We've got a shot at supplying a big packaging-machine builder with a three-phase servo motor with a holding brake, about 20,000 a year. They reopen the price every year, so treat it as a mid-priced motor: cost counts as much as performance, and hand work has to stay low.

It has to fit their machines as they are. That means a 70 mm square flange, a 60 j6 pilot 2.5 mm high, and four M5 bolts on the diagonals, put in from the motor's side, on a 75 mm circle on some machines and 82 mm on others. The shaft end is plain, 11 k6 by 23 mm, with an M4 centre thread. Motors sit side by side, so the body can't be wider than its flange. There's 210 mm behind the mounting face, with the connectors pointing any way but without cable plugs, and 85 mm above the shaft centre. Keep it under 3 kg. Their cables are M23, one power and one signal, and each must be able to leave to the front, to its own side or to the rear. The frame also needs an M4 earth point.

On a 230 V drive it should give 684 W at 5,000 rpm, 1.4 N m at standstill and 4.2 N m in bursts, and run up to 8,000 rpm. Assume 40 °C air and an aluminium mounting plate about 250 mm square. Belts pull sideways on the middle of the shaft end with 660 N at 1,000 rpm or 460 N at 3,000 rpm, plus a fifth of that along the shaft, and the bearings should last 15,000 hours. With the power off it must hold 3 N m without play. The drive needs the angle within one turn at switch-on, to 0.1 degree, and a warning before the winding overheats. IP65, and insulation to IEC 61800-5-1.

# The design

**What the shaft end asks for**

684 W at 5,000 rpm is 684 / 524 = 1.31 N m, so running and standstill ask for nearly the same torque. The belt pull sets the bearings. It acts 11.5 mm ahead of the flange face, 34 mm ahead of the front bearing's middle, and the bearings are 105.5 mm apart. The front one therefore carries 660 × 139.5 / 105.5 = 873 N.

A 6003 (6.4 kN) would last only about 6,500 hours. A 6203 on the same 17 mm shaft (9.56 kN) gives about 21,500 hours at the worse of the two loads. The shaft is C45. Its weakest section is the 10.6 mm undercut behind the 11 mm end, where 660 N × 11.5 mm makes 65 MPa in bending, or about 140 with its notch, against some 250 that C45 endures.

**Torque from a 62 mm ring**

The flange leaves room for a stator 62 mm outside. With a 38 mm bore and a 37 mm stack, 1.4 N m needs a shear of 1.4 / (2 × 38,700 mm³) = 18 kPa over the magnets, reasonable without a fan.

A one-piece stator would have to be wound through slot openings of 1.5 mm, which leaves little room for a needle beside 0.56 mm wire. I split the ring into twelve teeth, each wound in the open with 50 turns, so copper fills 64% of the coil's space. Four coils in series make 200 turns and about 21.6 m of wire, or 1.5 ohm a phase. At 2.85 A that is 3 × 2.85² × 1.5 = 37 W cold.

The teeth slide together on small dovetails. The ring is gauged, and an aluminium housing is shrunk on with 0.1 mm of interference. I estimate that it still grips with 40 N m when hot and loose, over nine times the peak torque. The tightest fit, 0.19 mm, could stress the housing to 215 MPa, and its 2 mm walls at the corner notches past their yield of about 240. The ring's tolerance must narrow, as the bolt heads leave those walls no room to thicken, and that limit needs a test too.

**Ten poles at 8,000 rpm**

Two rows of ten N45SH magnets sit on a laminated core. Twelve slots and ten poles cog every 6 degrees, so the rows are staggered by 3 degrees to oppose each other. At top speed each 2.55 g magnet pulls outward with about 30 N. Glue alone would leave no second hold if a magnet cracked, so a 0.25 mm glass band goes round them and leaves a 0.5 mm air gap.

**The bearing that must not move**

Brake and sensor both need small, steady axial gaps. If the front bearing were fixed, aluminium would outgrow steel over the 75 mm to the brake's poles by about 0.07 mm in 80 K, a third of the 0.2 mm brake gap. So the rear 6001 is fixed, 20 mm from the poles, and the front one slides under a 70 N wave washer.

The rear bearing also takes the push along the shaft. At 3,000 rpm, 148 N sideways and 162 N axially, washer included, give about 21,000 hours.

**Holding without play**

A spring-applied brake usually has a disc on a toothed hub, and the teeth need clearance. I buy a permanent-magnet brake, 48 mm across, whose armature hangs on a flat spring: no play, and it closes when the supply fails. Behind the rear bearing a capacitive sensor without bearings of its own sits directly on the shaft end, so it needs no coupling.

**Bolts in the corners**

One die-cast pot for flange and housing would need 1 degree of draft, 1.5 mm a side over 84 mm, and thick walls to bore away. An extruded housing between two castings keeps its section constant. Its corner notches have a 4.5 mm radius centred on the 75 mm bolt circle, which clears an M5 head by about 0.25 mm. Four M4 × 100 screws run from the rear shield into the flange.

**Wires past a spinning armature**

The coils end on 24 pins in a ring-shaped board, which replaces hand splicing. From there the phase leads must pass an armature 47 mm across inside a 57 mm bore. A moulded guide gives each lead a lane; its floor clears the armature by 0.9 mm and the fixed brake body by 0.4 mm.

Slot liners lap 2.5 mm over the end caps for creepage and fold shut over the coils, so two layers part neighbouring phases. Three double-sleeved 150 °C thermistors, bought as a set wired in series, sit between the coils' end turns, at slots 60 degrees apart, so each phase has one against its coils. They report through the sensor on two leads. The leads that run round behind the board pass about 4 mm ahead of the brake's turning hub plate, so resin must bond them to the board before the housing goes on.

**Connectors, water and earth**

Fixed connectors would need a variant for each cable direction. Bought M23 heads that swing 192 degrees cover all three. They stand 32 mm apart and are 29 mm across, so the round heads clear each other by 3 mm; the barrels still clear by about 1.5 mm when both are turned fully inward.

O-rings, a flat gasket, a lip seal and bonded washers under the tie screws keep water out. The cover is painted first; its connector pad, collars and screw seats are milled afterwards, so bare metal carries the earth.

**Making 20,000 a year**

The volume pays for dies. Flange, shield and cover are die-cast in A380 and machined only at seats, faces and holes. Laminations and brass balance discs are stamped; end caps and lead guide are moulded in glass-filled PPS, which stands the winding's heat. The shaft is turned, hardened under the seal and ground.

**Putting it together, and opening it again**

Pressing the brake hub on may take about 15 kN, far more than the front bearing's balls can stand. So the rotor rests on its shaft shoulder while hub and rear bearing go on, and the flange floats below.

The order is: wind and join the teeth, solder the board, shrink the housing on, build and balance the rotor, add flange and housing, press on the hub, then the shield with its brake, the sensor and the wired cover. Looped leads let the cover be lifted aside and unplugged. Bearings and brake need a press, so they are workshop jobs.

**Check against the brief**

- 1.4 N m at standstill: to be tested. I expect it cold at 2.85 A, but with warm magnets only 1.33 N m at that current, so 1.4 N m then needs about 3.0 A and makes 11% more copper heat; how hot the winding then gets is still to be worked out.
- 4.2 N m in bursts: expected at 9.6 A, up to about 4,000 rpm. To be tested.
- 684 W in 40 °C air: to be tested. I estimate a 147 °C hot spot, only 3 K below the thermistors' trip. That is a thin margin, within their tolerance of 5 K: the winding must run cooler, perhaps with a longer stack.
- 8,000 rpm: to be tested. The drive must weaken the field above about 6,500 rpm, and about 1 N m is left at the top.
- Side and axial loads for 15,000 hours: met for fatigue, about 21,000 hours at both bearings; their grease life when hot isn't shown yet.
- Holding 3 N m without play: the brake's rating; to be tested hot. Its 370 N at 18 mm needs a friction of 0.45, which its maker must confirm.
- Angle to 0.1 degree: the sensor is good to 0.08 degree before mounting errors, which have 0.02 left and must be added up; to be tested.
- Overheating warning: to be tested. A standstill load may heat one phase most, and a single thermistor between two coils could miss it. Each phase's coils sit in neighbouring pairs, 2 × 30 = 60 degrees to a pair, so thermistors at 45, 105 and 165 degrees from the first tooth reach all three phases. A standstill test must show that they warn in time.
- Flange, pilot, both bolt circles, shaft end, M4 earth point: met, with 70 mm square, 60 j6 by 2.5, slots from 75 to 82, and 11 by 23.
- Body no wider than the flange: open. Flange and shield are both 70 ± 0.3 mm, so shield and cover must be made smaller than the flange. A connector turned to its side reaches 22 mm past it, so motors set side by side need theirs to the front or rear.
- 210 mm behind the face: met, 161 mm for the body and 187 mm with a connector turned rearward.
- 85 mm above the shaft: met, 75 mm.
- 3 kg: met, 2.6 kg.
- Cable directions: met, within the 192 degrees of swing.
- IP65 and IEC 61800-5-1: to be tested. The nitrile cover gasket may see about 100 °C, near its long-term limit; unless it proves cooler, it must become FKM.
- Cost: not costed, which must be done before release. Picking the shims for the brake gap, wiring the connectors and laying the thermistors' leads remain hand work.

design.py (build123d, millimetres) builds the pieces and their assembly, and ends with product, the parts list, where each made piece names the folder of its shop programs. Its other words: bodies: what moves as one, the first standing still; joins: how the copies of a body hold; joints: a tree, each at 0 in the pose drawn; after: joints that move first; holds_by: the pair that keeps a setting, or hand, or load; flexible: thin and springy; stops: copies that meet at the end of a range; cables: drawn only; order: each copy with the way it comes from, and how far; show: about six seconds of the product at work; stands: false if it is held, hung or bolted down; mounted: what a wall, door or bench holds; part_of: the larger machine; in_place: wound, tied or threaded where it sits; carries: the load of its use; yearly: how many are made in a year; spec: the ratings, loads, sizes and flows of such a product; drives: what moves each axis; tools: tool points with their payload; tolerances: datums, sizes and fits that matter, by piece. Part 1 of 3:

FILE: design.py
"""Three-phase servo motor: 70 mm flange, ten poles, holding brake, single-turn encoder, two swivelling M23 connectors.

Round pieces are built along their own z, which points to the rear of the motor, with y up.
Stations (the names ending in _AT) are depths behind the flange face.
"""
import math

from build123d import *


# ---- Frame
SQUARE = 70
AXIS_HEIGHT = SQUARE / 2
LENGTH = 161
DRAFT = 1  # degrees, on die-cast outsides
CORE_DRAFT, PIN_DRAFT = 1.5, 2  # degrees, on what the die's cores and pins form
CAST_FILLET = 0.8
LEAD_IN = 0.5

# ---- Front flange
FLANGE_T, FLANGE_CORNER = 8.5, 5.5
PILOT_D, PILOT_H, PILOT_CHAMFER = 60, 2.5, 0.4  # IEC 60072 pilot, j6
BOLT_CIRCLES, SLOT_W = (75, 82), 5.8  # for M5 bolts
RECESS_D, RECESS_FLOOR, RECESS_DRAFT = 54, 3, 4
BOSS_D, BOSS_FACE, BOSS_EDGE = 36, 1, 0.4
BLIND_CIRCLE, BLIND_D, BLIND_DEPTH, BLIND_FIRST = 46, 4.3, 6, 90
BLIND_PAD_W, BLIND_PAD_L, BLIND_PAD_H, BLIND_PAD_EDGE = 6, 7.5, 0.4, 0.3
EJECTOR_D, EJECTOR_DEPTH = 3, 0.15
FLANGE_WEB = 3
FLANGE_HUB_D, FLANGE_HUB_END = 47, 33
CHUCK_LAND_D, CHUCK_LAND_L = 45, 11  # turned with the bearing seat; the flange is held on it while face and pilot are cut
WASHER_SEAT_D = 10.4  # room behind each slot for an ISO 7089 M5 washer on the inner bolt circle
FLANGE_RIB_W, FLANGE_RIB_END, BLIND_BOSS_W, BLIND_BOSS_END = 2.5, 15, 7, 14
SEAL_STOP_D = 28
FLANGE_POCKET_FLOOR, CORE_HOLE_D, CORE_HOLE_DEPTH, CORE_HOLE_SPOT = 4, 3.6, 10.5, (11.8, 31.2)
EARTH_AT, EARTH_SEAT = 10, 34.5
EARTH_SEAT_D, EARTH_THREAD = 10, 6.7

# ---- Body, behind the flange
HOUSING_AT, SHIELD_AT, COVER_AT = 16, 100, 128
HOUSING_FLATS = 69
HEAD_NOTCH, KEY_NOTCH = 22, 23.5  # the corner notches leave room for the mounting bolts' heads, and for the key behind them
NOTCH_R, LIP_R = 4.5, 2
BORE_D, RAW_BORE_D = 62, 61
SHRINK, RING_OVER = 0.1, 0.085  # the stator's seat is that much under the stator; the closed ring of teeth is gauged, and may be that much over its size but never under
STATOR_STOP_L, STATOR_STOP_RAMP = 3, 2
SPIGOT_D, SPIGOT_L, SPIGOT_BORE = 61.97, 5, 57
GLAND_D, GLAND_W, GLAND_FROM = 59.7, 2, 1.3  # groove for an O-ring 59 x 1.5
CORD = 1.5
SCREW_NEAR, SCREW_FAR = 18, 29.7  # the eight screw places, off the two middle planes
TIE_SPOTS = [(a * SCREW_NEAR, b * SCREW_FAR) for a in (1, -1) for b in (1, -1)]
COVER_SPOTS = [(y, x) for x, y in TIE_SPOTS]
TIE_L, TIE_HEAD_AT, TIE_THREAD, TIE_POCKET_D, TIE_SEAL_T = 100, 108, 9.2, 7.4, 1
POCKET_WALL, POCKET_SLANT, FLANGE_POCKET_R, SHIELD_POCKET_R = 1.8, 25, 1.6, 2  # the pockets that core out the lobes beside the notches
CLEARANCE = {3: 3.4, 4: 4.5}
PITCH = {3: 0.5, 4: 0.7}

# ---- Rear shield
BRAKE_SEAT_DEPTH, CLAMP_GAP = 2, 0.3  # the rear bearing stands proud of the web by the gap, so that the brake's screws clamp its outer ring
SHIELD_HUB_D, SHIELD_HUB_BORE, HUB_FILLET = 34, 24, 0.6
POST_D, POST_CIRCLE, POST_THREAD = 7, 46, 7.5
ENCODER_POSTS, EARTH_POST, SOCKET_POST = (0, 180), 52, 128
POSTS = (*ENCODER_POSTS, EARTH_POST, SOCKET_POST)
WINDOW_MIDDLE, WINDOW_SPAN, WINDOW_IN, WINDOW_OUT = 90, 38, 19, 28.8  # way for the lead guide and the brake's leads
COVER_THREAD = 6

# ---- Encoder cover
COVER_WALL, COVER_EDGE, COVER_BOSS_R = 3, 1, 4.8
COVER_SCREW_L, COVER_LUG, COVER_POCKET_D, COVER_STOP_D = 16, 10, 6, 6
PARTITION_T, PARTITION_H, PARTITION_END = 2, 9, 10  # a wall behind the encoder, between the power leads and the signal leads
GASKET_T, GASKET_GAP, GASKET_HOLE = 1.5, 1.2, 6.2
PAD_TOP, PAD_T, PAD_W, PAD_STOCK = 37, 5.5, 62, 0.8  # seat of the connectors
PORT_D, PORT_DEPTH, FOOT_THREAD, COVER_RIB_W, COVER_RIB_UNDER = 12, 7.5, 5.8, 5, 28.4

# ---- Shaft and bearings
TIP_D, TIP_L, TIP_CHAMFER = 11, 23, 0.6  # IEC 60072 shaft end, k6
CENTRE_MOUTH, CENTRE_CLEAR, CENTRE_DEPTH, CENTRE_THREAD = 6.7, 4.3, 3.2, 10  # DIN 332 D M4
SEAL_D, SEAL_W, SEAL_AT, SEAL_CASE_BORE, SEAL_SHEET, SEAL_PRESS = 30, 7, 6, 22, 0.6, 0.08
SEAL_TRACK_D = 16.95  # under the bearing's bore, so that the bearing doesn't score it on its way on
# The rear bearing is the fixed one, as it lies between brake and encoder; the front one slides, and a wave washer pushes it rearward
FRONT_BORE, FRONT_OD, FRONT_W, FRONT_RING, FRONT_AT = 17, 40, 12, 24.4, 16.5  # 6203: 21,000 hours at the rated side load
REAR_BORE, REAR_OD, REAR_W, REAR_RING, REAR_AT = 12, 28, 8, 17.1, 124  # 6001
BEARING_PRESS, BEARING_SLIDE = 0.01, 0.01  # both inner rings are tight, k6, and both outer rings free, H6
WAVE_OD, WAVE_ID, WAVE_T, WAVE_H = 39.6, 33.2, 0.5, 1.9  # 3.55 high when free, 70 N as fitted
REAR_CLIP = dict(t=1, lug=3.3, back=1.8, hole=1.7, groove=11.5, gap=3.3)  # DIN 471 12 x 1
HUB_CLIP = dict(t=1, lug=3.6, back=2.2, hole=1.7, groove=14.3, gap=3.3)  # DIN 471 15 x 1
CLIP_PLAY = 0.1  # each groove is that much wider than its circlip, on the side that takes no load
SHIM_T, SHIM_PLAY = 0.5, 0.06  # DIN 988; each pack is picked in steps of 0.05 at assembly
COLLAR_D, CORE_BORE, CORE_PRESS, NECK_D = 21.5, 18, 0.04, 17.5
CORE_KEYWAY_W, CORE_KEYWAY_DEPTH, TAB_PLAY = 4, 1.4, 0.1
HUB_BORE, HUB_PRESS, TAIL_D = 15, 0.03, 14.5  # the brake's hub is pressed on, H7 / r6
STUB_D, STUB_AT, SHAFT_END, STUB_THREAD, STUB_CENTRE = 8, 135, 142, 8, 4.2
RELIEF_L, RELIEF_DEPTH, RELIEF_R, RELIEF_RAMP = 2, 0.2, 0.4, 0.8  # DIN 509 E
KEY_W, KEY_L, KEYWAY_DEPTH = 5, 12, 3  # DIN 6885 A
SHIELD_WEB = COVER_AT - REAR_AT - CLAMP_GAP
WAVE_AT = FRONT_AT - WAVE_H

# ---- Stator
STACK_AT, SHEET, LAYERS = 42.5, 0.5, 74
STACK_L = SHEET * LAYERS
TEETH = 12
TOOTH_PITCH = 360 / TEETH
FIRST_TOOTH = WINDOW_MIDDLE - 3 * TOOTH_PITCH / 8  # the board's lead pads then lie in line with the shield's window
STATOR_OD, STATOR_BORE = 62, 38
TOOTH_W, SHOE_W, SHOE_BACK, YOKE_FACE = 5.5, 8.4, 20.5, 27.2
DOVETAIL_CIRCLE, DOVETAIL_NECK, DOVETAIL_HEAD, DOVETAIL_L, DOVETAIL_R, DOVETAIL_PLAY = 59.2, 0.9, 1.6, 1, 0.2, 0.02
PEG_SPOT, PEG_HOLE = 28.8, 1.6
LINER_T, LINER_LAP = 0.2, 2.5  # the liner laps over each end cap: the creepage path for a 230 V drive, IEC 61800-5-1
FLAP_END, FLAP_OVER, FLAP_PLAY = 19.7, 1.5, 0.02  # its flap closes over the coil, and stands out further between the end turns
CAP_T, CAP_W, CAP_H, CAP_EDGE, CAP_OD = 1.2, 12.8, 8.3, 1, 60.6
SADDLE_H = LINER_LAP + CAP_EDGE
PIN_D, PIN_PRESS, PIN_L, PIN_DEPTH, PIN_CIRCLE, PIN_ANGLE, PIN_BOSS_D, PIN_BOSS_H = 1, 0.1, 7.5, 3, 58, 7.5, 2.6, 6.5
WIRE_D, COIL_PLAY = 0.56, 0.08
BOARD_OD, BOARD_ID, BOARD_T, PIN_HOLE = 61.2, 35, 1.6, 1.2
WALL_LINER_T, WALL_LINER_L = 0.18, 14
LEAD_CIRCLE, LEAD_HOLE, LEAD_ANGLES = 45.6, 1.15, {"V": -7.5, "U": 7.5, "W": 22.5}  # from the first tooth
PTC_D, PTC_L, PTC_TIP, PTC_CIRCLE, PTC_ANGLES, PTC_HOLE = 3, 6, 4.4, 44, (45, 105, 165), 3.6  # over its two sleeves; a phase's coils sit in pairs, so slots 60 degrees apart reach all three phases
STACK_MIDDLE, STACK_END = STACK_AT + STACK_L / 2, STACK_AT + STACK_L
BOARD_AT = STACK_END + CAP_H

# ---- Lead guide: it stands on the winding board, and takes the leads past the brake and through the shield
GUIDE_WALL, GUIDE_FOOT_R, GUIDE_FLOOR_R, GUIDE_TOP_R, GUIDE_RAMP, GUIDE_END_AT = 1, 19, 24.4, 27.6, (2, 8.5), 129
GUIDE_PEG_X, GUIDE_PEG_W, GUIDE_PEG_HOLE, GUIDE_TIP = 4, 1.2, 1.6, 4
WAY_PITCH, LEAD_D = 3, 1.6
LANES = {name: (k - 1.5) * WAY_PITCH for k, name in enumerate(("V", "U", "W", "thermistor"))}
GUIDE_AT = BOARD_AT + BOARD_T

# ---- Rotor
POLES, STAGGER = 10, 3
CORE_D, RIB_W, RIB_H = 31.5, 0.9, 0.6
MAGNET_T, MAGNET_EDGE, MAGNET_PLAY, BAND_T = 2.5, 0.9, 0.05, 0.25
MAGNET_L = 18.3  # each row is 0.2 shorter than its half of the core
DISC_D, DISC_T, DISC_HOLE, DISC_CIRCLE = 36, 2.5, 3.5, 27

# ---- Brake
BRAKE_D, BRAKE_L, BRAKE_BORE, BRAKE_CIRCLE, BRAKE_FIRST = 48, 20, 18, 41, 30
BRAKE_BACK, POLE_WALL, POLE_FLOOR, POLE_LIP, POLE_TUBE_D, INNER_POLE_D = 5, 2, 2.5, 2, 25, 30
BRAKE_MAGNET_OD, BRAKE_MAGNET_ID, BRAKE_MAGNET_T = 39, 28, 1.5
BYPASS_GAP, BRAKE_LEAD_HOLE = 1, 1.8  # the live coil turns the magnet's flux from the armature into this gap behind the outer pole's rim
ARMATURE_D, ARMATURE_T, ARMATURE_BORE, BRAKE_GAP = 47, 3.5, 26, 0.2
HUB_D, HUB_L, HUB_PLATE_D, HUB_PLATE_T = 23, 15, 44, 2.5
LEAF_T, LEAF_W, LEAF_SEAT, RIVET_CIRCLE, RIVET_D, RIVET_HEAD_D, RIVET_HEAD_T = 0.3, 7, 0.4, 36, 2.5, 4.5, 0.8
LEAF_PRELOAD = 0.1  # the flat spring is bent by this when the brake is open, 11 N, and by the gap more when it is closed, 33 N
BRAKE_LEAD_ANGLES, BRAKE_PEG_ANGLE, BRAKE_PEG_D, BRAKE_PEG_L = (78, 86), 210, 3.2, 3
BRAKE_AT = REAR_AT - BRAKE_L
ARMATURE_AT = BRAKE_AT - ARMATURE_T
HUB_SHOULDER_AT = 86
HUB_AT = HUB_SHOULDER_AT + SHIM_T
LEAF_BEND = BRAKE_GAP + LEAF_PRELOAD
LEAF_AT = ARMATURE_AT - LEAF_SEAT - LEAF_T - LEAF_BEND
KEY_AT = HUB_AT + HUB_L / 2

# ---- Encoder
ENCODER_AT, ENCODER_D, ENCODER_H, ENCODER_WALL, EAR_T = 137, 37, 8, 1.5, 2
VANE_D, VANE_T, VANE_Z, VANE_HUB_D, VANE_HUB_FLOOR = 31, 0.8, 3.6, 12, 2
ENCODER_BOARD_Z, ENCODER_BOARD_T = 5.5, 1.2
SCREEN_T, SCREEN_H, SCREEN_HOLE = 0.3, 10.9, 6
PLUG_PITCH, PLUG_CIRCLE, PLUG_T, PLUG_H, HEADER_WALL, HEADER_H = 1.25, 24, 2.6, 6, 0.7, 3.5
HEADERS = {"encoder": (8, 180), "thermistor": (2, 120)}  # ways and angle

# ---- Socket and plug for the phases and the brake, 2 x 3 ways
SOCKET_AT, SOCKET_Y, SOCKET_W, SOCKET_T, SOCKET_L, SOCKET_WALL, SOCKET_DEPTH = 132, 24.2, 10.4, 7, 11, 0.8, 5.5
MOTOR_PLUG_L, LATCH_W, LATCH_T, LATCH_BARB = 5, 3, 0.9, 0.5

# ---- Connectors: M23 x 1, angled and rotatable, on a 28 mm flange with holes 22.6 apart
CONNECTOR_X, CONNECTOR_AT = 16, 146
POWER_SWING, SIGNAL_SWING = 0, -5
FOOT_W, FOOT_T, FOOT_HOLES, FOOT_RING_D, FOOT_GLAND = 28, 3, 22.6, 16, 1.15
SWIVEL_D, SWIVEL_H, SWIVEL_PLAY, SWIVEL_GLAND_D, SWIVEL_GLAND_Z = 19, 15, 0.1, 16.7, 12.7
RIM_D, RIM_Z, RIM_H = 21, 4.5, 1.5  # the rim that keeps the head on its foot
STOP_Z, STOP_W, STOP_DEPTH, OVERTRAVEL = 9.2, 3, 1.5, 6
HEAD_D, HEAD_EDGE, HEAD_TOP = 29, 1.5, 38
HEAD_FLAT, SKIRT_D, SKIRT_TOP = 12.8, 24, 7  # two flats at the head's back let the foot's screws and the key pass
BARREL_Z, BARREL_D, BARREL_L, THREAD_D, THREAD_END, NOSE_END = 23.5, 25, 25, 23, 37, 41
POWER_NOSE_D, POWER_BORE, SIGNAL_BORE, SIGNAL_SLEEVE_BORE = 21, 17.6, 19.6, 16.6
INSERT_FACE, INSERT_STEP, CONTACT_TIP = 33, 1.5, 40
INSERT_BACK, CONTACT_TAIL, CONTACT_SUNK = 12, 17, 3  # each crimp lies 5 deep in a chamber of its own
EARTH_CLIP_T, EARTH_CLIP_L = 0.8, 4
POWER_CONTACT_D, SIGNAL_CONTACT_D = 2, 1


def polar(r, degrees):
    return r * math.cos(math.radians(degrees)), r * math.sin(math.radians(degrees))


# Contact places, seen from the shaft end
POWER_CONTACTS = {"PE": (0, 0), "U": polar(6.2, 150), "V": polar(6.2, 90), "W": polar(6.2, 30)}
BRAKE_CONTACTS = [polar(5.7, a) for a in (-22.5, -67.5)]
POWER_SPARES = [polar(5.7, a) for a in (-112.5, -157.5)]
SIGNAL_CONTACTS = [polar(5.7, a) for a in range(-100, 101, 40)] + [polar(2.2, a) for a in (120, 240)]
SIGNAL_SPARES = [polar(5.7, a) for a in (140, 180, 220)] + [polar(2.2, 0)]

# Screw places
BRAKE_SPOTS, BRAKE_PEG_SPOT = [polar(BRAKE_CIRCLE / 2, BRAKE_FIRST + 120 * k) for k in range(3)], polar(BRAKE_CIRCLE / 2, BRAKE_PEG_ANGLE)
FOOT_SPOTS = [(a * FOOT_HOLES / 2, b * FOOT_HOLES / 2) for a in (1, -1) for b in (1, -1)]

# ---- Small parts
WASHER_T, SHORT_SCREW_L = 0.8, 8
LOCK_WASHER = {3: (6.2, 0.8), 4: (7.6, 0.9)}  # DIN 127 B: outside, thickness
TERMINAL_T, TERMINAL_OFFSET, TERMINAL_H = 0.8, 5.5, 8
STRAP_W, STRAP_T, STRAP_HEAD = 2.5, 1, (5, 3.6, 4.7)
LOOP_OUT, LOOP_BACK, LOOP_LOW, LOOP_AT, LOOP_RETURN_AT, LOOP_TIE_Y = 9, 22, -10, 154, 151, 0  # the leads' service loops, behind the encoder
POWER_BUNDLE_D, SIGNAL_BUNDLE_D = 5, 3.4
GROMMET_WALL, GROMMET_COLLAR_D, GROMMET_COLLAR_T, GROMMET_UNDER, GROMMET_OVER = 0.7, 14, 0.8, 7, 15.2
LABEL_L, LABEL_W, LABEL_T = 50, 26, 0.15

UP = (Align.CENTER, Align.CENTER, Align.MIN)
DOWN = (Align.CENTER, Align.CENTER, Align.MAX)


def slope(length, degrees=DRAFT):
    return length * math.tan(math.radians(degrees))


def outline(points, plane=Plane.XY):
    """A closed polygon as a sketch; a third number rounds that corner."""
    with BuildSketch() as sketch:
        with BuildLine():
            Polyline(*[p[:2] for p in points], close=True)
        make_face()
        for x, y, radius in (p for p in points if len(p) == 3):
            fillet(sketch.vertices().sort_by_distance((x, y, 0))[0], radius)
    return plane * sketch.sketch


def half_section(points):
    """The half section of a round piece, from (radius, z) points."""
    return outline(points, Plane.XZ)


def turned(points):
    with BuildPart() as part:
        revolve(half_section(points), Axis.Z)
    return part.part


def ring(outer, inner, height):
    with BuildPart() as part:
        with BuildSketch():
            Circle(outer / 2)
            Circle(inner / 2, mode=Mode.SUBTRACT)
        extrude(amount=height)
    return part.part


def drill_depth(size, thread):
    """A blind tapped hole is drilled two pitches past its thread."""
    return thread + 2 * PITCH[size]


def tapped_hole(size, thread):
    """A blind tapped hole from z = 0 down: the thread at its major diameter, then the tap drill and its point."""
    core, deep = (size - PITCH[size]) / 2, drill_depth(size, thread)
    with BuildPart() as hole:
        revolve(half_section([(0, 0), (size / 2, 0), (size / 2, -thread), (core, -thread), (core, -deep), (0, -deep - slope(core, 20))]), Axis.Z)
    return hole.part


def cored_hole(d, depth):
    """What a pin of the die leaves, from z = 0 down."""
    return turned([(0, 0), (d / 2, 0), (d / 2 - slope(depth, PIN_DRAFT), -depth, CAST_FILLET), (0, -depth)])


def body_corners(flats, notch):
    """The square of the body, with a notch at each corner in line with the mounting slot."""
    quarter = [(flats / 2, notch, LIP_R), (notch, notch, NOTCH_R), (notch, flats / 2, LIP_R)]
    return [(c * x - s * y, s * x + c * y, r) for c, s in ((1, 0), (0, 1), (-1, 0), (0, -1)) for x, y, r in quarter]


def drafted(sketch, start, end, degrees=DRAFT, edge=0):
    """A prism from z = start to z = end that narrows toward its end, where its edge may be rounded."""
    with BuildPart() as prism:
        extrude(Plane.XY.offset(start) * sketch, end - start, dir=(0, 0, 1))
        draft(prism.faces().filter_by(Axis.Z, reverse=True), Plane((0, 0, start), z_dir=(0, 0, end - start)), degrees)
        if edge:
            fillet(prism.faces().sort_by(Axis.Z)[-1 if end > start else 0].edges(), edge)
    return prism.part


def lobe_pockets(flats, notch, corner, start, end):
    """Four cored pockets, two in each lobe at the sides, between the spigot, the flat and the notch."""
    x, y, clear = flats / 2 - POCKET_WALL, notch - POCKET_WALL, SPIGOT_D / 2 + CAST_FILLET
    c, s = polar(1, POCKET_SLANT)
    triangle = outline([(x, (clear - c * x) / s, corner), (x, y, corner), ((clear - s * y) / c, y, corner)])
    with BuildPart() as pockets:
        add(drafted(triangle, start, end, CORE_DRAFT, CAST_FILLET))
        mirror(about=Plane.YZ)
        mirror(about=Plane.XZ)
    return pockets.part


def spigot_skin(root, way):
    """The outside of a spigot from its root at z = root, pointing along way: O-ring groove and lead-in."""
    r, g = SPIGOT_D / 2, GLAND_D / 2
    skin = [(r, 0), (r, GLAND_FROM), (g, GLAND_FROM), (g, GLAND_FROM + GLAND_W), (r, GLAND_FROM + GLAND_W), (r, SPIGOT_L - LEAD_IN), (r - LEAD_IN, SPIGOT_L)]
    return [(x, root + way * z) for x, z in skin]


def socket_mouth(face, way):
    """The 20 degree lead-in of a bore that an O-ring enters."""
    return [(BORE_D / 2 + slope(1, 20), face), (BORE_D / 2, face + way)]


# ================================================================ Frame

FRONT_SEAT_BORE, REAR_SEAT_BORE, STATOR_SEAT_D = FRONT_OD + BEARING_SLIDE, REAR_OD + BEARING_SLIDE, STATOR_OD - SHRINK
BRAKE_SEAT_D = BRAKE_D + 0.06


def flange_bore():
    """From the front: the seal's seat, and the seat of wave washer and bearing."""
    seal, stop, seat, floor = SEAL_D / 2, SEAL_STOP_D / 2, FRONT_SEAT_BORE / 2, WAVE_AT - SHIM_T
    return [(seal + LEAD_IN, BOSS_FACE), (seal, BOSS_FACE + 1.5), (seal, SEAL_AT + SEAL_W), (stop, SEAL_AT + SEAL_W), (stop, floor),
            (seat, floor), (seat, FLANGE_HUB_END - LEAD_IN), (seat + LEAD_IN, FLANGE_HUB_END)]


def mounting_slots():
    with BuildSketch() as slots:
        with PolarLocations(sum(BOLT_CIRCLES) / 4, 4, 45):
            SlotCenterToCenter((BOLT_CIRCLES[1] - BOLT_CIRCLES[0]) / 2, SLOT_W)
    return slots.sketch


def make_front_flange(machined=True):
    """Origin in the flange face."""
    web, mouth = RECESS_FLOOR + FLANGE_WEB, HOUSING_AT + SPIGOT_L
    with BuildPart() as flange:
        with BuildSketch():
            RectangleRounded(SQUARE, SQUARE, FLANGE_CORNER)
        extrude(amount=FLANGE_T, taper=DRAFT)
        neck = outline(body_corners(SQUARE - 2 * slope(FLANGE_T), HEAD_NOTCH + slope(HOUSING_AT - FLANGE_T)))
        add(drafted(neck, FLANGE_T, HOUSING_AT))
        with Locations((0, 0, FLANGE_T)), PolarLocations(BOLT_CIRCLES[0] / 2, 4, 45):
            Cone(WASHER_SEAT_D / 2, WASHER_SEAT_D / 2 + slope(HOUSING_AT - FLANGE_T), HOUSING_AT - FLANGE_T, align=UP, mode=Mode.SUBTRACT)
        extrude(mounting_slots(), FLANGE_T, taper=DRAFT, mode=Mode.SUBTRACT)
        pilot = PILOT_D / 2
        revolve(half_section([(0, 0), (pilot, 0), (pilot, PILOT_CHAMFER - PILOT_H), (pilot - PILOT_CHAMFER, -PILOT_H), (0, -PILOT_H)]), Axis.Z)
        revolve(half_section([(0, HOUSING_AT), *spigot_skin(HOUSING_AT, 1), (0, mouth)]), Axis.Z)

        # The recess in the pilot, with the seal's boss, three padded blind holes and the ejector marks
        revolve(half_section([(0, -PILOT_H), (RECESS_D / 2, -PILOT_H), (RECESS_D / 2 - slope(PILOT_H + RECESS_FLOOR, RECESS_DRAFT), RECESS_FLOOR, CAST_FILLET),
                              (BOSS_D / 2 + slope(RECESS_FLOOR - BOSS_FACE, RECESS_DRAFT), RECESS_FLOOR, CAST_FILLET), (BOSS_D / 2, BOSS_FACE, BOSS_EDGE), (0, BOSS_FACE)]), Axis.Z, mode=Mode.SUBTRACT)
        with BuildSketch(Plane.XY.offset(RECESS_FLOOR)):
            with PolarLocations((BLIND_CIRCLE + BLIND_PAD_W - BLIND_PAD_L) / 2, 3, BLIND_FIRST):
                SlotOverall(BLIND_PAD_L, BLIND_PAD_W)
        extrude(amount=-BLIND_PAD_H)
        fillet(flange.faces(Select.LAST).filter_by(Plane.XY).group_by(Axis.Z)[0].edges(), BLIND_PAD_EDGE)
        with Locations((0, 0, RECESS_FLOOR)), PolarLocations(BLIND_CIRCLE / 2, 3, BLIND_FIRST + 60):
            Cylinder(EJECTOR_D / 2, EJECTOR_DEPTH, align=UP, mode=Mode.SUBTRACT)

        # The room behind the web, the bearing hub, its ribs and the bosses over the blind holes
        hub = FLANGE_HUB_D / 2
        revolve(half_section([(SPIGOT_BORE / 2, mouth), (SPIGOT_BORE / 2 - slope(mouth - web, CORE_DRAFT), web, 1), (hub, web, 1),
                              (hub - slope(mouth - web, CORE_DRAFT), mouth)]), Axis.Z, mode=Mode.SUBTRACT)
        revolve(half_section([(0, mouth), (hub - slope(mouth - web, CORE_DRAFT), mouth), (hub - slope(FLANGE_HUB_END - web, CORE_DRAFT), FLANGE_HUB_END), (0, FLANGE_HUB_END)]), Axis.Z)
        span = (SPIGOT_BORE - FLANGE_HUB_D) / 2 + 4
        for first, width, end in ((BLIND_FIRST + 60, FLANGE_RIB_W, FLANGE_RIB_END), (BLIND_FIRST, BLIND_BOSS_W, BLIND_BOSS_END)):
            with BuildSketch(Plane.XY.offset(web - 1)):
                with PolarLocations((SPIGOT_BORE + FLANGE_HUB_D) / 4 - 0.5, 3, first):
                    Rectangle(span, width)
            extrude(amount=end - web + 1, taper=CORE_DRAFT)
        with Locations((0, 0, RECESS_FLOOR - BLIND_PAD_H)), PolarLocations(BLIND_CIRCLE / 2, 3, BLIND_FIRST):
            add(turned([(0, 0), (BLIND_D / 2, 0), (BLIND_D / 2 - slope(BLIND_DEPTH, RECESS_DRAFT), BLIND_DEPTH, CAST_FILLET), (0, BLIND_DEPTH)]), mode=Mode.SUBTRACT)

        # Pockets and holes that keep the lobes' walls even
        add(lobe_pockets(SQUARE - 2 * slope(HOUSING_AT), polar(BOLT_CIRCLES[0] / 2, 45)[1] - WASHER_SEAT_D / 2, FLANGE_POCKET_R, HOUSING_AT, FLANGE_POCKET_FLOOR), mode=Mode.SUBTRACT)
        with Locations(*[(a * CORE_HOLE_SPOT[0], b * CORE_HOLE_SPOT[1], HOUSING_AT) for a in (1, -1) for b in (1, -1)]):
            add(cored_hole(CORE_HOLE_D, CORE_HOLE_DEPTH), mode=Mode.SUBTRACT)

        if machined:
            revolve(half_section([(0, BOSS_FACE), *flange_bore(), (0, FLANGE_HUB_END)]), Axis.Z, mode=Mode.SUBTRACT)
            with Locations((0, 0, FLANGE_HUB_END - CHUCK_LAND_L)):
                add(ring(FLANGE_HUB_D, CHUCK_LAND_D, CHUCK_LAND_L), mode=Mode.SUBTRACT)
            with Locations(*[(x, y, HOUSING_AT) for x, y in TIE_SPOTS]):
                add(tapped_hole(4, TIE_THREAD), mode=Mode.SUBTRACT)
            with Locations(Plane((0, EARTH_SEAT, EARTH_AT), z_dir=(0, 1, 0))):
                Cylinder(EARTH_SEAT_D / 2, 1, align=UP, mode=Mode.SUBTRACT)  # bare spot face for the earth screw
                add(tapped_hole(4, EARTH_THREAD), mode=Mode.SUBTRACT)
    return flange.part


def housing_bore():
    """From the front: spigot seat, the land that the stator stops on, the stator's seat with its undercut and lead-in, spigot seat."""
    r, land, seat, stop = BORE_D / 2, RAW_BORE_D / 2, STATOR_SEAT_D / 2, STACK_AT - HOUSING_AT
    return [*socket_mouth(0, 1), (r, stop - STATOR_STOP_L - STATOR_STOP_RAMP), (land, stop - STATOR_STOP_L), (land, stop),
            (seat + RELIEF_DEPTH, stop), (seat + RELIEF_DEPTH, stop + RELIEF_L - RELIEF_RAMP), (seat, stop + RELIEF_L),
            (seat, stop + STACK_L), (r, stop + STACK_L + LEAD_IN), *socket_mouth(SHIELD_AT - HOUSING_AT, -1)[::-1]]


def make_stator_housing():
    length = SHIELD_AT - HOUSING_AT
    with BuildPart() as housing:
        with BuildSketch():
            add(outline(body_corners(HOUSING_FLATS, HEAD_NOTCH)))
            with Locations(*TIE_SPOTS):
                Circle(CLEARANCE[4] / 2, mode=Mode.SUBTRACT)
        extrude(amount=length)
        revolve(half_section([(0, 0), *housing_bore(), (0, length)]), Axis.Z, mode=Mode.SUBTRACT)
    return housing.part


def shield_bore():
    """From the front: the brake's pilot, the rear bearing's seat and shoulder, the encoder's pilot."""
    brake, seat, pilot = BRAKE_SEAT_D / 2, REAR_SEAT_BORE / 2, SHIELD_HUB_BORE / 2
    floor = REAR_AT + REAR_W - COVER_AT
    return [(brake + LEAD_IN, -SHIELD_WEB - BRAKE_SEAT_DEPTH), (brake, LEAD_IN - SHIELD_WEB - BRAKE_SEAT_DEPTH), (brake, -SHIELD_WEB), (seat + LEAD_IN, -SHIELD_WEB), (seat, LEAD_IN - SHIELD_WEB),
            (seat, floor), (pilot, floor), (pilot, ENCODER_AT - COVER_AT)]


def window_core():
    """The way for the leads through the shield's web."""
    with BuildSketch() as window:
        with BuildLine():
            arcs = [CenterArc((0, 0), r, WINDOW_MIDDLE - WINDOW_SPAN / 2, WINDOW_SPAN) for r in (WINDOW_IN, WINDOW_OUT)]
            Line(arcs[0] @ 0, arcs[1] @ 0)
            Line(arcs[0] @ 1, arcs[1] @ 1)
        make_face()
        fillet(window.vertices(), 2)
    return drafted(window.sketch, 0, -SHIELD_WEB - BRAKE_SEAT_DEPTH - 1.5, 2 * CORE_DRAFT)


def shield_hub():
    """The bearing hub, and the posts for the encoder, the earth lead and the socket that are tied to it."""
    with BuildSketch() as hub:
        Circle(SHIELD_HUB_D / 2)
        for angle in POSTS:
            with PolarLocations(POST_CIRCLE / 2 - POST_D / 2, 1, angle):
                SlotCenterToCenter(POST_D, POST_D + 1)
        fillet([v for v in hub.vertices() if abs(math.hypot(v.X, v.Y) - SHIELD_HUB_D / 2) < 0.01], CAST_FILLET)
    return hub.sketch


def make_rear_shield(machined=True):
    """Origin in the face that the cover sits on; the cup round the brake lies ahead of it."""
    front, floor, top = SHIELD_AT - COVER_AT, -SHIELD_WEB - BRAKE_SEAT_DEPTH, ENCODER_AT - COVER_AT
    room, mouth, seat = SPIGOT_BORE / 2, front - SPIGOT_L, TIE_HEAD_AT - TIE_SEAL_T - COVER_AT
    with BuildPart() as shield:
        add(drafted(outline(body_corners(SQUARE, KEY_NOTCH)), 0, front))
        revolve(half_section([(0, front), *spigot_skin(front, -1), (0, mouth)]), Axis.Z)
        revolve(half_section([(0, mouth), (room, mouth), (room - slope(floor - mouth), floor, CAST_FILLET), (0, floor)]), Axis.Z, mode=Mode.SUBTRACT)
        add(drafted(shield_hub(), 0, top, CORE_DRAFT))
        fillet(shield.faces().filter_by(Plane.XY).filter_by_position(Axis.Z, -0.1, 0.1)[0].inner_wires().edges(), HUB_FILLET)
        add(window_core(), mode=Mode.SUBTRACT)
        add(lobe_pockets(SQUARE + 2 * slope(front), KEY_NOTCH + slope(front), SHIELD_POCKET_R, front, -COVER_THREAD), mode=Mode.SUBTRACT)
        with Locations(*[(x, y, seat) for x, y in TIE_SPOTS]):  # the tie screws' holes are cored from both ends
            Cone(TIE_POCKET_D / 2, TIE_POCKET_D / 2 + slope(-seat), -seat, align=UP, mode=Mode.SUBTRACT)
            Cone(CLEARANCE[4] / 2 + slope(seat - front), CLEARANCE[4] / 2, seat - front, align=DOWN, mode=Mode.SUBTRACT)

        if machined:
            revolve(half_section([(0, floor), *shield_bore(), (0, top)]), Axis.Z, mode=Mode.SUBTRACT)
            with Locations(*BRAKE_SPOTS, BRAKE_PEG_SPOT):
                Cylinder(CLEARANCE[3] / 2, -floor, align=DOWN, mode=Mode.SUBTRACT)
            with Locations(*COVER_SPOTS):
                Cylinder(3 / 2, COVER_THREAD + 2, align=DOWN, mode=Mode.SUBTRACT)  # M3, through into the pockets
            with Locations(*[(*polar(POST_CIRCLE / 2, a), top) for a in POSTS]):
                add(tapped_hole(3, POST_THREAD), mode=Mode.SUBTRACT)
    return shield.part


def port_planes():
    """The connectors' seats on the cover."""
    return [Plane((side * CONNECTOR_X, PAD_TOP, CONNECTOR_AT - COVER_AT), x_dir=(1, 0, 0), z_dir=(0, 1, 0)) for side in (1, -1)]


def cover_room():
    """The mouth of the cover: its wall runs round four screw bosses, and two ribs keep the connectors' inner screw holes blind."""
    flat, notch, boss_x, boss_y = SQUARE / 2 - COVER_WALL, KEY_NOTCH - COVER_WALL + 0.5, SCREW_FAR - COVER_BOSS_R, SCREW_NEAR - COVER_BOSS_R
    roof, (rib_in, rib_out) = PAD_TOP - PAD_T, (CONNECTOR_X - FOOT_HOLES / 2 + side * COVER_RIB_W / 2 for side in (-1, 1))
    half = [(notch, -flat, 2), (notch, -notch, 4), (boss_x, -boss_y, 3), (flat, -boss_y, 2), (flat, boss_y, 2), (boss_x, boss_y, 3), (notch, notch, 4), (notch, roof, 1.5),
            (rib_out, roof, 1.5), (rib_out, COVER_RIB_UNDER, 1.5), (rib_in, COVER_RIB_UNDER, 1.5), (rib_in, roof, 1.5)]
    return outline([*half, *[(-x, y, r) for x, y, r in half[::-1]]])


def cover_outline(top):
    """The body's outline, with the pad for the connectors on top."""
    flat, half, under = SQUARE / 2, PAD_W / 2, PAD_TOP - PAD_T
    side = [(KEY_NOTCH, -flat, LIP_R), (KEY_NOTCH, -KEY_NOTCH, NOTCH_R), (flat, -KEY_NOTCH, LIP_R), (flat, KEY_NOTCH, LIP_R), (KEY_NOTCH, KEY_NOTCH, NOTCH_R),
            (KEY_NOTCH, under, 1), (half, under, LIP_R), (half, top, LIP_R)]
    return outline([*side, *[(-x, y, r) for x, y, r in side[::-1]]])


def make_encoder_cover(machined=True):
    """Origin in the shield's face. Four collars, faced bare after painting, stop the gasket's squeeze there and bond the cover to the shield."""
    length = LENGTH - COVER_AT
    with BuildPart() as cover:
        add(drafted(cover_outline(PAD_TOP + PAD_STOCK), GASKET_GAP, length, edge=COVER_EDGE))
        add(drafted(cover_room(), GASKET_GAP, length - COVER_WALL, edge=CAST_FILLET), mode=Mode.SUBTRACT)
        floor, wall = length - COVER_WALL, COVER_WALL / 2 - SQUARE / 2
        partition = outline([(-PARTITION_T / 2, wall), (PARTITION_T / 2, wall), (PARTITION_T / 2, PARTITION_END, CAST_FILLET), (-PARTITION_T / 2, PARTITION_END, CAST_FILLET)])
        add(drafted(partition, floor, floor - PARTITION_H, CORE_DRAFT))
        on_floor = cover.faces().filter_by(Plane.XY).filter_by_position(Axis.Z, floor - 0.1, floor + 0.1).edges()
        fillet(on_floor.filter_by_position(Axis.X, -PARTITION_T, PARTITION_T).filter_by_position(Axis.Y, wall, PARTITION_END + 1), HUB_FILLET)
        with Locations(*COVER_SPOTS):
            Cone(COVER_STOP_D / 2 - 0.1, COVER_STOP_D / 2, GASKET_GAP, align=UP)
            Cone(CLEARANCE[3] / 2 + slope(COVER_LUG, CORE_DRAFT), CLEARANCE[3] / 2, COVER_LUG, align=UP, mode=Mode.SUBTRACT)
            with Locations((0, 0, COVER_LUG)):
                Cone(COVER_POCKET_D / 2, COVER_POCKET_D / 2 + slope(length - COVER_LUG), length - COVER_LUG, align=UP, mode=Mode.SUBTRACT)

        if machined:
            split(bisect_by=Plane.XZ.offset(-PAD_TOP))
            with Locations(*port_planes()):
                Cylinder(PORT_D / 2, PORT_DEPTH, align=DOWN, mode=Mode.SUBTRACT)
                with Locations(*FOOT_SPOTS):
                    add(tapped_hole(3, FOOT_THREAD), mode=Mode.SUBTRACT)
    return cover.part


def make_cover_gasket():
    """At its free thickness."""
    with BuildPart() as gasket:
        with BuildSketch():
            add(outline(body_corners(SQUARE, KEY_NOTCH)))
            add(cover_room(), mode=Mode.SUBTRACT)
            with Locations(*COVER_SPOTS):
                Circle(GASKET_HOLE / 2, mode=Mode.SUBTRACT)
        extrude(amount=GASKET_T)
    return gasket.part


# ================================================================ Shaft and rotor

DISC_AT = (STACK_AT - DISC_T, STACK_AT + STACK_L)
CORE_SEAT_D, HUB_SEAT_D, STUB_SEAT_D = CORE_BORE + CORE_PRESS, HUB_BORE + HUB_PRESS, STUB_D - 0.02
FRONT_SEAT_D, REAR_SEAT_D = FRONT_BORE + BEARING_PRESS, REAR_BORE + BEARING_PRESS
REAR_CLIP_AT, HUB_CLIP_AT = REAR_AT + REAR_W + SHIM_T, HUB_AT + HUB_L + SHIM_T
CLIP_GROOVES = [(REAR_CLIP, REAR_CLIP_AT - CLIP_PLAY), (HUB_CLIP, HUB_CLIP_AT - CLIP_PLAY)]
TRACK_END = SEAL_AT + SEAL_W + 1
CORE_KEYWAY_FLOOR = CORE_BORE / 2 - CORE_KEYWAY_DEPTH


def relief(d, shoulder, way):
    """The undercut at a ground shoulder, from the seat to the shoulder; way points from the seat to the shoulder."""
    r, low = d / 2, d / 2 - RELIEF_DEPTH
    return [(r, shoulder - way * RELIEF_L), (low, shoulder - way * (RELIEF_L - RELIEF_RAMP)), (low, shoulder, RELIEF_R)]


def shaft_front(stock=0):
    """The shaft's outline from its tip to the collar, with stock for grinding on the diameters of the seats."""
    tip, track, seat = ((d + stock) / 2 for d in (TIP_D, SEAL_TRACK_D, FRONT_SEAT_D))
    collar, shoulder = COLLAR_D / 2, FRONT_AT + FRONT_W
    return [(TIP_D / 2 - TIP_CHAMFER, -TIP_L), (tip, TIP_CHAMFER + stock / 2 - TIP_L), (tip, -RELIEF_L), *relief(TIP_D, 0, 1)[1:],
            (FRONT_BORE / 2 - 0.3, 0), (track, 0.8), (track, TRACK_END), (seat, TRACK_END + LEAD_IN),
            (seat, shoulder - RELIEF_L), *relief(FRONT_BORE, shoulder, 1)[1:], (collar - 0.3, shoulder), (collar, shoulder + 0.3)]


def shaft_rear(stock=0):
    """The shaft's outline from its rear end to the collar."""
    stub, rear, hub, core = ((d + stock) / 2 for d in (STUB_SEAT_D, REAR_SEAT_D, HUB_SEAT_D, CORE_SEAT_D))
    core_end, hub_end = DISC_AT[1] + DISC_T + 1, HUB_CLIP_AT + 3
    return [(STUB_D / 2 - LEAD_IN, SHAFT_END), (stub, SHAFT_END - LEAD_IN), (stub, STUB_AT + RELIEF_L), *relief(STUB_D, STUB_AT, -1)[1:],
            (REAR_BORE / 2 - LEAD_IN, STUB_AT), (rear, STUB_AT - LEAD_IN), (rear, REAR_AT + RELIEF_L), *relief(REAR_BORE, REAR_AT, -1)[1:],
            (TAIL_D / 2, REAR_AT), (TAIL_D / 2, hub_end + 1), (hub, hub_end), (hub, HUB_SHOULDER_AT + RELIEF_L), *relief(HUB_BORE, HUB_SHOULDER_AT, -1)[1:],
            (NECK_D / 2, HUB_SHOULDER_AT), (NECK_D / 2, core_end + 1), (core, core_end), (core, DISC_AT[0] + RELIEF_RAMP), (CORE_BORE / 2 - RELIEF_DEPTH, DISC_AT[0]),
            (COLLAR_D / 2 - 0.3, DISC_AT[0]), (COLLAR_D / 2, DISC_AT[0] - 0.3)]


def make_shaft():
    """Origin in the shoulder, which lies in the flange face."""
    with BuildPart() as shaft:
        revolve(half_section([(0, -TIP_L), *shaft_front(), *shaft_rear()[::-1], (0, SHAFT_END)]), Axis.Z)
        for clip, start in CLIP_GROOVES:
            with Locations((0, 0, start)):
                add(ring(COLLAR_D, clip["groove"], clip["t"] + CLIP_PLAY), mode=Mode.SUBTRACT)
        with BuildSketch(Plane((0, HUB_BORE / 2 - KEYWAY_DEPTH, KEY_AT), x_dir=(0, 0, 1), z_dir=(0, 1, 0))):
            SlotOverall(KEY_L, KEY_W)
        extrude(amount=KEY_W, mode=Mode.SUBTRACT)
        with BuildSketch(Plane((0, CORE_KEYWAY_FLOOR, (STACK_AT + HUB_SHOULDER_AT) / 2), x_dir=(0, 0, 1), z_dir=(0, 1, 0))):
            SlotCenterToCenter(HUB_SHOULDER_AT - STACK_AT, CORE_KEYWAY_W)
        extrude(amount=CORE_KEYWAY_W, mode=Mode.SUBTRACT)  # for the laminations' tabs, open to the rear
        cone = (CENTRE_MOUTH - CENTRE_CLEAR) / 2 / math.tan(math.radians(30))
        revolve(half_section([(0, -TIP_L), (CENTRE_MOUTH / 2, -TIP_L), (CENTRE_CLEAR / 2, cone - TIP_L), (CENTRE_CLEAR / 2, CENTRE_DEPTH - TIP_L),
                              (0, CENTRE_DEPTH + slope(CENTRE_CLEAR / 2, 20) - TIP_L)]), Axis.Z, mode=Mode.SUBTRACT)
        with Locations(Plane((0, 0, -TIP_L), z_dir=(0, 0, -1))):
            add(tapped_hole(4, CENTRE_THREAD), mode=Mode.SUBTRACT)
        with Locations((0, 0, SHAFT_END)):  # the encoder's screw, with a centre for turning and grinding
            add(tapped_hole(3, STUB_THREAD), mode=Mode.SUBTRACT)
            Cone(0, STUB_CENTRE / 2, STUB_CENTRE / 2 / math.tan(math.radians(30)), align=DOWN, mode=Mode.SUBTRACT)
    return shaft.part


def core_bore():
    """The rotor lamination's bore, with a tab that drives the shaft and a relief at each side of it."""
    with BuildSketch() as bore:
        Circle(CORE_BORE / 2)
        with Locations((0, CORE_BORE / 2 + 0.4)):
            Rectangle(CORE_KEYWAY_W + 2, CORE_KEYWAY_W, align=(Align.CENTER, Align.MAX))
        with Locations((0, CORE_KEYWAY_FLOOR + TAB_PLAY)):
            Rectangle(CORE_KEYWAY_W - TAB_PLAY, CORE_KEYWAY_W, align=(Align.CENTER, Align.MIN), mode=Mode.SUBTRACT)
        fillet(bore.vertices().filter_by_position(Axis.X, -CORE_KEYWAY_W, CORE_KEYWAY_W), SHEET / 2)
    return bore.sketch


def make_rotor_lamination():
    """The ribs lie half the stagger off the tab, so that the rear half of the stack, turned over, gives the whole of it."""
    with BuildPart() as lamination:
        with BuildSketch():
            Circle(CORE_D / 2)
            with PolarLocations(CORE_D / 2, POLES, 180 / POLES - STAGGER / 2):
                RectangleRounded(2 * RIB_H, RIB_W, 0.25)  # ribs that space the magnets
            add(core_bore(), mode=Mode.SUBTRACT)
        extrude(amount=SHEET)
    return lamination.part


def make_balance_disc():
    with BuildPart() as disc:
        with BuildSketch():
            Circle(DISC_D / 2)
            Circle(CORE_BORE / 2, mode=Mode.SUBTRACT)
            with PolarLocations(DISC_CIRCLE / 2, POLES):
                Circle(DISC_HOLE / 2, mode=Mode.SUBTRACT)  # they take the balancing putty
        extrude(amount=DISC_T)
    return disc.part

def make_magnet():
    """A crowned arc, about the rotor's axis."""
    r = CORE_D / 2
    half = 180 / POLES - math.degrees((RIB_W / 2 + MAGNET_PLAY) / r)
    with BuildPart() as magnet:
        with BuildSketch():
            with BuildLine():
                seat = ThreePointArc(polar(r, -half), (r, 0), polar(r, half))
                crown = ThreePointArc(polar(r + MAGNET_EDGE, -half), (r + MAGNET_T, 0), polar(r + MAGNET_EDGE, half))
                Line(seat @ 0, crown @ 0)
                Line(seat @ 1, crown @ 1)
            make_face()
        extrude(amount=MAGNET_L / 2, both=True)
    return magnet.part


def make_magnet_band():
    # Drawn round over the magnets' crowns, without the resin that fills the valleys between them
    return ring(CORE_D + 2 * (MAGNET_T + BAND_T), CORE_D + 2 * MAGNET_T, STACK_L)


# ================================================================ Stator, built about the motor's axis with the tooth along x


def dovetail(angle, play=0):
    """The dovetail on the joint face at that angle, from the inside outward."""
    (c, s), middle = polar(1, angle), DOVETAIL_CIRCLE / 2
    neck, head, length = DOVETAIL_NECK / 2 + play, DOVETAIL_HEAD / 2 + play, DOVETAIL_L + play
    return [(c * r - s * t, s * r + c * t, DOVETAIL_R) for r, t in ((middle - neck, 0), (middle - head, length), (middle + head, length), (middle + neck, 0))]


def make_stator_lamination():
    """Each tooth slides into its neighbours' dovetails, and the shrunk housing presses the joints shut."""
    half, bore, tooth, shoe = TOOTH_PITCH / 2, STATOR_BORE / 2, TOOTH_W / 2, SHOE_W / 2
    tip, root = math.sqrt(bore**2 - shoe**2), slope(YOKE_FACE, half)
    with BuildPart() as lamination:
        with BuildSketch():
            add(outline([(bore - 1, -shoe), (tip + 1, -shoe), (SHOE_BACK, -tooth), (YOKE_FACE, -tooth), (YOKE_FACE, -root), *dovetail(-half, DOVETAIL_PLAY), polar(STATOR_OD, -half),
                         polar(STATOR_OD, half), *dovetail(half)[::-1], (YOKE_FACE, root), (YOKE_FACE, tooth), (SHOE_BACK, tooth), (tip + 1, shoe), (bore - 1, shoe)]))
            Circle(STATOR_OD / 2, mode=Mode.INTERSECT)
            Circle(bore, mode=Mode.SUBTRACT)
            with Locations((PEG_SPOT, 0)):
                Circle(PEG_HOLE / 2, mode=Mode.SUBTRACT)  # for the stacking pin and the insulator's peg
        extrude(amount=SHEET)
    return lamination.part


COIL_IN, COIL_OUT, COIL_CORE_W = SHOE_BACK + LINER_T, YOKE_FACE - LINER_T, TOOTH_W + 2 * LINER_T
PIN_SPOTS = [polar(PIN_CIRCLE / 2, a) for a in (-PIN_ANGLE, PIN_ANGLE)]  # start and finish of the coil


def slot_side(x, inward=0):
    """The y at x of a line that runs that far inside the slot's middle."""
    return slope(x, TOOTH_PITCH / 2) - (FLAP_PLAY + inward) / math.cos(math.radians(TOOTH_PITCH / 2))


def make_slot_liner():
    """Film that lines shoe, tooth and yoke, and is folded shut over the wound coil: two layers part neighbouring coils. The other side takes the same, turned over."""
    t, tooth, leg, fold = LINER_T, TOOTH_W / 2, slot_side(SHOE_BACK, LINER_T + FLAP_PLAY), COIL_OUT - 2 * LINER_T
    tip = [(FLAP_END, slot_side(FLAP_END)), (FLAP_END, slot_side(FLAP_END, t))]
    with BuildPart() as liner:
        extrude(outline([(SHOE_BACK, leg), (SHOE_BACK, tooth, 2 * t), (YOKE_FACE, tooth, 2 * t), (YOKE_FACE, slot_side(YOKE_FACE), 2 * t), *tip,
                         (COIL_OUT, slot_side(COIL_OUT, t), t), (COIL_OUT, tooth + t, t), (COIL_IN, tooth + t, t), (COIL_IN, leg)]), STACK_L / 2 + LINER_LAP, both=True)
        extrude(outline([*tip, (fold, slot_side(fold, t)), (fold, slot_side(fold))]), STACK_L / 2 + LINER_LAP + FLAP_OVER, both=True)
    return liner.part


def make_tooth_insulator():
    """The end cap of one tooth; z = 0 lies on the stack. Saddle and cheeks carry the slot's faces on, under the ends of the liners."""
    span = YOKE_FACE - SHOE_BACK
    with BuildPart() as cap:
        with BuildSketch(Plane.YZ.offset(SHOE_BACK - CAP_T / 2)) as saddle:
            Rectangle(TOOTH_W, SADDLE_H, align=(Align.CENTER, Align.MIN))
            fillet(saddle.vertices().group_by(Axis.Y)[-1], CAP_EDGE - LINER_T)
        extrude(amount=span + CAP_T)
        with BuildSketch(), Locations((SHOE_BACK + span / 2, 0)):
            RectangleRounded(span - CAP_T / 2, TOOTH_W - 2 * CAP_T, CAP_T / 2)
        extrude(amount=SADDLE_H - CAP_T, taper=DRAFT, mode=Mode.SUBTRACT)  # cored from below
        with BuildSketch():  # the plate on the yoke; it leaves the dovetails free
            add(outline([(YOKE_FACE, -CAP_W / 2), (CAP_OD, -CAP_W / 2), (CAP_OD, CAP_W / 2), (YOKE_FACE, CAP_W / 2)]))
            Circle(CAP_OD / 2, mode=Mode.INTERSECT)
        extrude(amount=CAP_T)
        with BuildSketch():  # the two cheeks that hold the coil
            with Locations((SHOE_BACK - CAP_T / 2, 0)):
                Rectangle(CAP_T, SHOE_W)
            with Locations((YOKE_FACE + CAP_T / 2, 0)):
                Rectangle(CAP_T, CAP_W - CAP_T / 2)
        extrude(amount=CAP_H, taper=DRAFT)
        with Locations(*PIN_SPOTS):  # terminal pockets, and a notch that leads each wire end to its pin
            Cone(PIN_BOSS_D / 2, PIN_BOSS_D / 2 - slope(PIN_BOSS_H), PIN_BOSS_H, align=UP)
            with Locations((0, 0, PIN_BOSS_H)):
                Cylinder((PIN_D - PIN_PRESS) / 2, PIN_DEPTH, align=DOWN, mode=Mode.SUBTRACT)
                with Locations((-PIN_BOSS_D / 2, 0)):
                    Box(PIN_BOSS_D, PIN_D + 2 * WIRE_D + 0.3, CAP_H, align=UP, mode=Mode.SUBTRACT)
        with Locations((PEG_SPOT, 0)):
            Cone(PEG_HOLE / 2 - 0.1, PEG_HOLE / 2 - 0.05, 1.5, align=DOWN)
    return cap.part


def coil_build(x):
    """How thick the winding lies at that distance from the axis."""
    return slot_side(x, LINER_T + COIL_PLAY) - COIL_CORE_W / 2


def make_coil():
    """Both ends are led to the pins; z = 0 in the middle of the stack."""
    # 50 turns, drawn as their envelope, which the wire fills to 64%
    core_l = STACK_L + 2 * SADDLE_H
    with BuildPart() as coil:
        for x in (COIL_IN + COIL_PLAY, COIL_OUT - COIL_PLAY):
            with BuildSketch(Plane.YZ.offset(x)):
                RectangleRounded(COIL_CORE_W + 2 * coil_build(x), core_l + 2 * coil_build(x), CAP_EDGE + coil_build(x))
        loft(ruled=True)
        with BuildSketch(Plane.YZ):
            RectangleRounded(COIL_CORE_W, core_l, CAP_EDGE)
        extrude(amount=YOKE_FACE, mode=Mode.SUBTRACT)
        for x, y in PIN_SPOTS:
            with BuildSketch(Plane((COIL_OUT - 1, y, STACK_L / 2 + PIN_BOSS_H + WIRE_D), z_dir=(1, 0, 0))):
                Circle(WIRE_D / 2)
            extrude(amount=x - (PIN_D + WIRE_D) / 2 - COIL_OUT + 1)
            with Locations((x, y, STACK_L / 2 + PIN_BOSS_H)):
                add(ring(PIN_D + 2 * WIRE_D, PIN_D, 3 * WIRE_D))  # three turns round the pin
    return coil.part


def make_coil_pin():
    # Drawn over the crests of its knurl, which cut their own grooves in the insulator
    with BuildPart() as pin:
        Cylinder(PIN_D / 2, PIN_L, align=UP)
        chamfer(pin.edges().filter_by(GeomType.CIRCLE), 0.2)
    return pin.part


GUIDE_PEG_R = GUIDE_FOOT_R + GUIDE_WALL / 2
GUIDE_PEGS = [(math.hypot(GUIDE_PEG_R, x), WINDOW_MIDDLE - FIRST_TOOTH + math.degrees(math.atan(x / GUIDE_PEG_R))) for x in (-GUIDE_PEG_X, GUIDE_PEG_X)]  # radius and angle on the board


def make_winding_board():
    """It links the twelve coils into three phases in star; x points to the first tooth."""
    with BuildPart() as board:
        with BuildSketch():
            Circle(BOARD_OD / 2)
            Circle(BOARD_ID / 2, mode=Mode.SUBTRACT)
            with PolarLocations(PIN_CIRCLE / 2, 2 * TEETH, PIN_ANGLE):
                Circle(PIN_HOLE / 2, mode=Mode.SUBTRACT)
            with Locations(*[polar(LEAD_CIRCLE / 2, a) for a in LEAD_ANGLES.values()]):
                Circle(LEAD_HOLE / 2, mode=Mode.SUBTRACT)
            with Locations(*[polar(PTC_CIRCLE / 2, a) for a in PTC_ANGLES]):
                Circle(PTC_HOLE / 2, mode=Mode.SUBTRACT)
            with Locations(*[polar(*peg) for peg in GUIDE_PEGS]):
                Circle(GUIDE_PEG_HOLE / 2, mode=Mode.SUBTRACT)
        extrude(amount=BOARD_T)
    return board.part


def guide_floor(rise=0):
    """The side of the guide's floor that looks to the motor's axis, or a line that far above it, as (y, z)."""
    lean = math.atan((GUIDE_FLOOR_R - GUIDE_FOOT_R) / (GUIDE_RAMP[1] - GUIDE_RAMP[0]))
    early = rise * math.tan(lean / 2)
    return [(0, GUIDE_FOOT_R + rise), (GUIDE_RAMP[0] - early, GUIDE_FOOT_R + rise), (GUIDE_RAMP[1] - early, GUIDE_FLOOR_R + rise), (GUIDE_END_AT - GUIDE_AT, GUIDE_FLOOR_R + rise)]


def make_lead_guide():
    """A stiff floor between the leads and the armature, with a lane for each phase and one for the thermistors; y runs rearward from the board, z outward from the motor's axis."""
    width, length, rib_h = len(LANES) * WAY_PITCH + GUIDE_WALL, GUIDE_END_AT - GUIDE_AT, GUIDE_TOP_R - GUIDE_FLOOR_R
    with BuildPart() as guide:
        extrude(outline([*guide_floor(), *guide_floor(GUIDE_WALL)[::-1]], Plane.YZ), width / 2, both=True)
        with BuildSketch(Plane.XY.offset(GUIDE_FLOOR_R)), Locations((0, GUIDE_RAMP[1])), GridLocations(WAY_PITCH, 0, len(LANES) + 1, 1):
            Rectangle(GUIDE_WALL, length - GUIDE_RAMP[1], align=(Align.CENTER, Align.MIN))
        extrude(amount=rib_h)
        with BuildSketch(Plane.XY.offset(GUIDE_FOOT_R)), Locations((LANES["U"], 0)), GridLocations(WAY_PITCH, 0, 2, 1):  # the two ribs beside lane U run down to the board as gussets
            Rectangle(GUIDE_WALL + 0.3, GUIDE_RAMP[1] + GUIDE_WALL, align=(Align.CENTER, Align.MIN))
        extrude(amount=GUIDE_TOP_R - GUIDE_FOOT_R, taper=DRAFT / 1.5)
        extrude(outline([*guide_floor(), (length, 0), (0, 0)], Plane.YZ), width, both=True, mode=Mode.SUBTRACT)
        with BuildSketch(Plane.XY.offset(GUIDE_FOOT_R)), GridLocations(2 * GUIDE_PEG_X, 0, 2, 1):
            Rectangle(GUIDE_PEG_W, BOARD_T - 0.1, align=(Align.CENTER, Align.MAX))
        extrude(amount=GUIDE_WALL)
        extrude(outline([(length, GUIDE_FLOOR_R + GUIDE_WALL + 0.3), (length, GUIDE_TOP_R), (length - GUIDE_TIP, GUIDE_TOP_R)], Plane.YZ), width, both=True, mode=Mode.SUBTRACT)  # lead-in for the shield
        Cylinder(GUIDE_TOP_R, 3 * length, rotation=(90, 0, 0), mode=Mode.INTERSECT)
    return guide.part


def make_wall_liner():
    """A strip of insulation round the housing's bore, where the coil pins and the board come within 3 mm of it."""
    return ring(BORE_D, BORE_D - 2 * WALL_LINER_T, WALL_LINER_L)


def make_thermistor():
    with BuildPart() as bead:
        Cylinder(PTC_D / 2, PTC_L, align=UP)
        fillet(bead.edges().group_by(Axis.Z)[0], 0.4 * PTC_D)
    return bead.part


# ================================================================ Bearings, clips and seals


def ball_track(bore, outside, width, play=0):
    """The ring that the balls sweep."""
    with BuildPart() as track:
        with Locations((0, 0, width / 2)):
            Torus((bore + outside) / 4, 0.14 * (outside - bore) + play)
    return track.part


def make_inner_ring(bore, outside, shoulder, width):
    with BuildPart() as inner:
        add(ring(shoulder, bore, width))
        chamfer(inner.edges().filter_by(GeomType.CIRCLE).group_by(SortBy.RADIUS)[0], 0.3)
        add(ball_track(bore, outside, width, 0.02), mode=Mode.SUBTRACT)
    return inner.part


def make_outer_ring(bore, outside, shoulder, width):
    # Its balls, their cage and both seals are drawn as one with it
    r, lip, rim = outside / 2, shoulder / 2 + 0.1, outside / 2 - (outside - shoulder) / 6
    with BuildPart() as outer:
        revolve(half_section([(lip, 0.3), (rim, 0.3), (rim, 0), (r - 0.3, 0), (r, 0.3), (r, width - 0.3), (r - 0.3, width), (rim, width), (rim, width - 0.3), (lip, width - 0.3)]), Axis.Z)
        add(ball_track(bore, outside, width))
    return outer.part


def make_shaft_circlip(t, lug, back, hole, groove, gap):
    inner, across = groove / 2, gap / 2 + hole
    with BuildPart() as clip:
        with BuildSketch() as flat:
            with Locations((0, 0.2 * back)):
                Circle(inner + 0.8 * back)  # it thins toward its lugs
            with Locations((-across, -0.6 * inner), (across, -0.6 * inner)):
                Rectangle(2 * hole, inner + lug, align=(Align.CENTER, Align.MAX))
            Circle(inner + lug, mode=Mode.INTERSECT)
            Circle(inner, mode=Mode.SUBTRACT)
            Rectangle(gap, inner + 2 * lug, align=(Align.CENTER, Align.MAX), mode=Mode.SUBTRACT)
            fillet(flat.vertices(), 0.15 * back)
            down = math.sqrt((inner + lug - hole) ** 2 - across**2)
            with Locations((-across, -down), (across, -down)):
                Circle(hole / 2, mode=Mode.SUBTRACT)
        extrude(amount=t)
    return clip.part


def make_shim(inner, outer):
    """DIN 988."""
    return ring(outer - SHIM_PLAY, inner + SHIM_PLAY, SHIM_T)
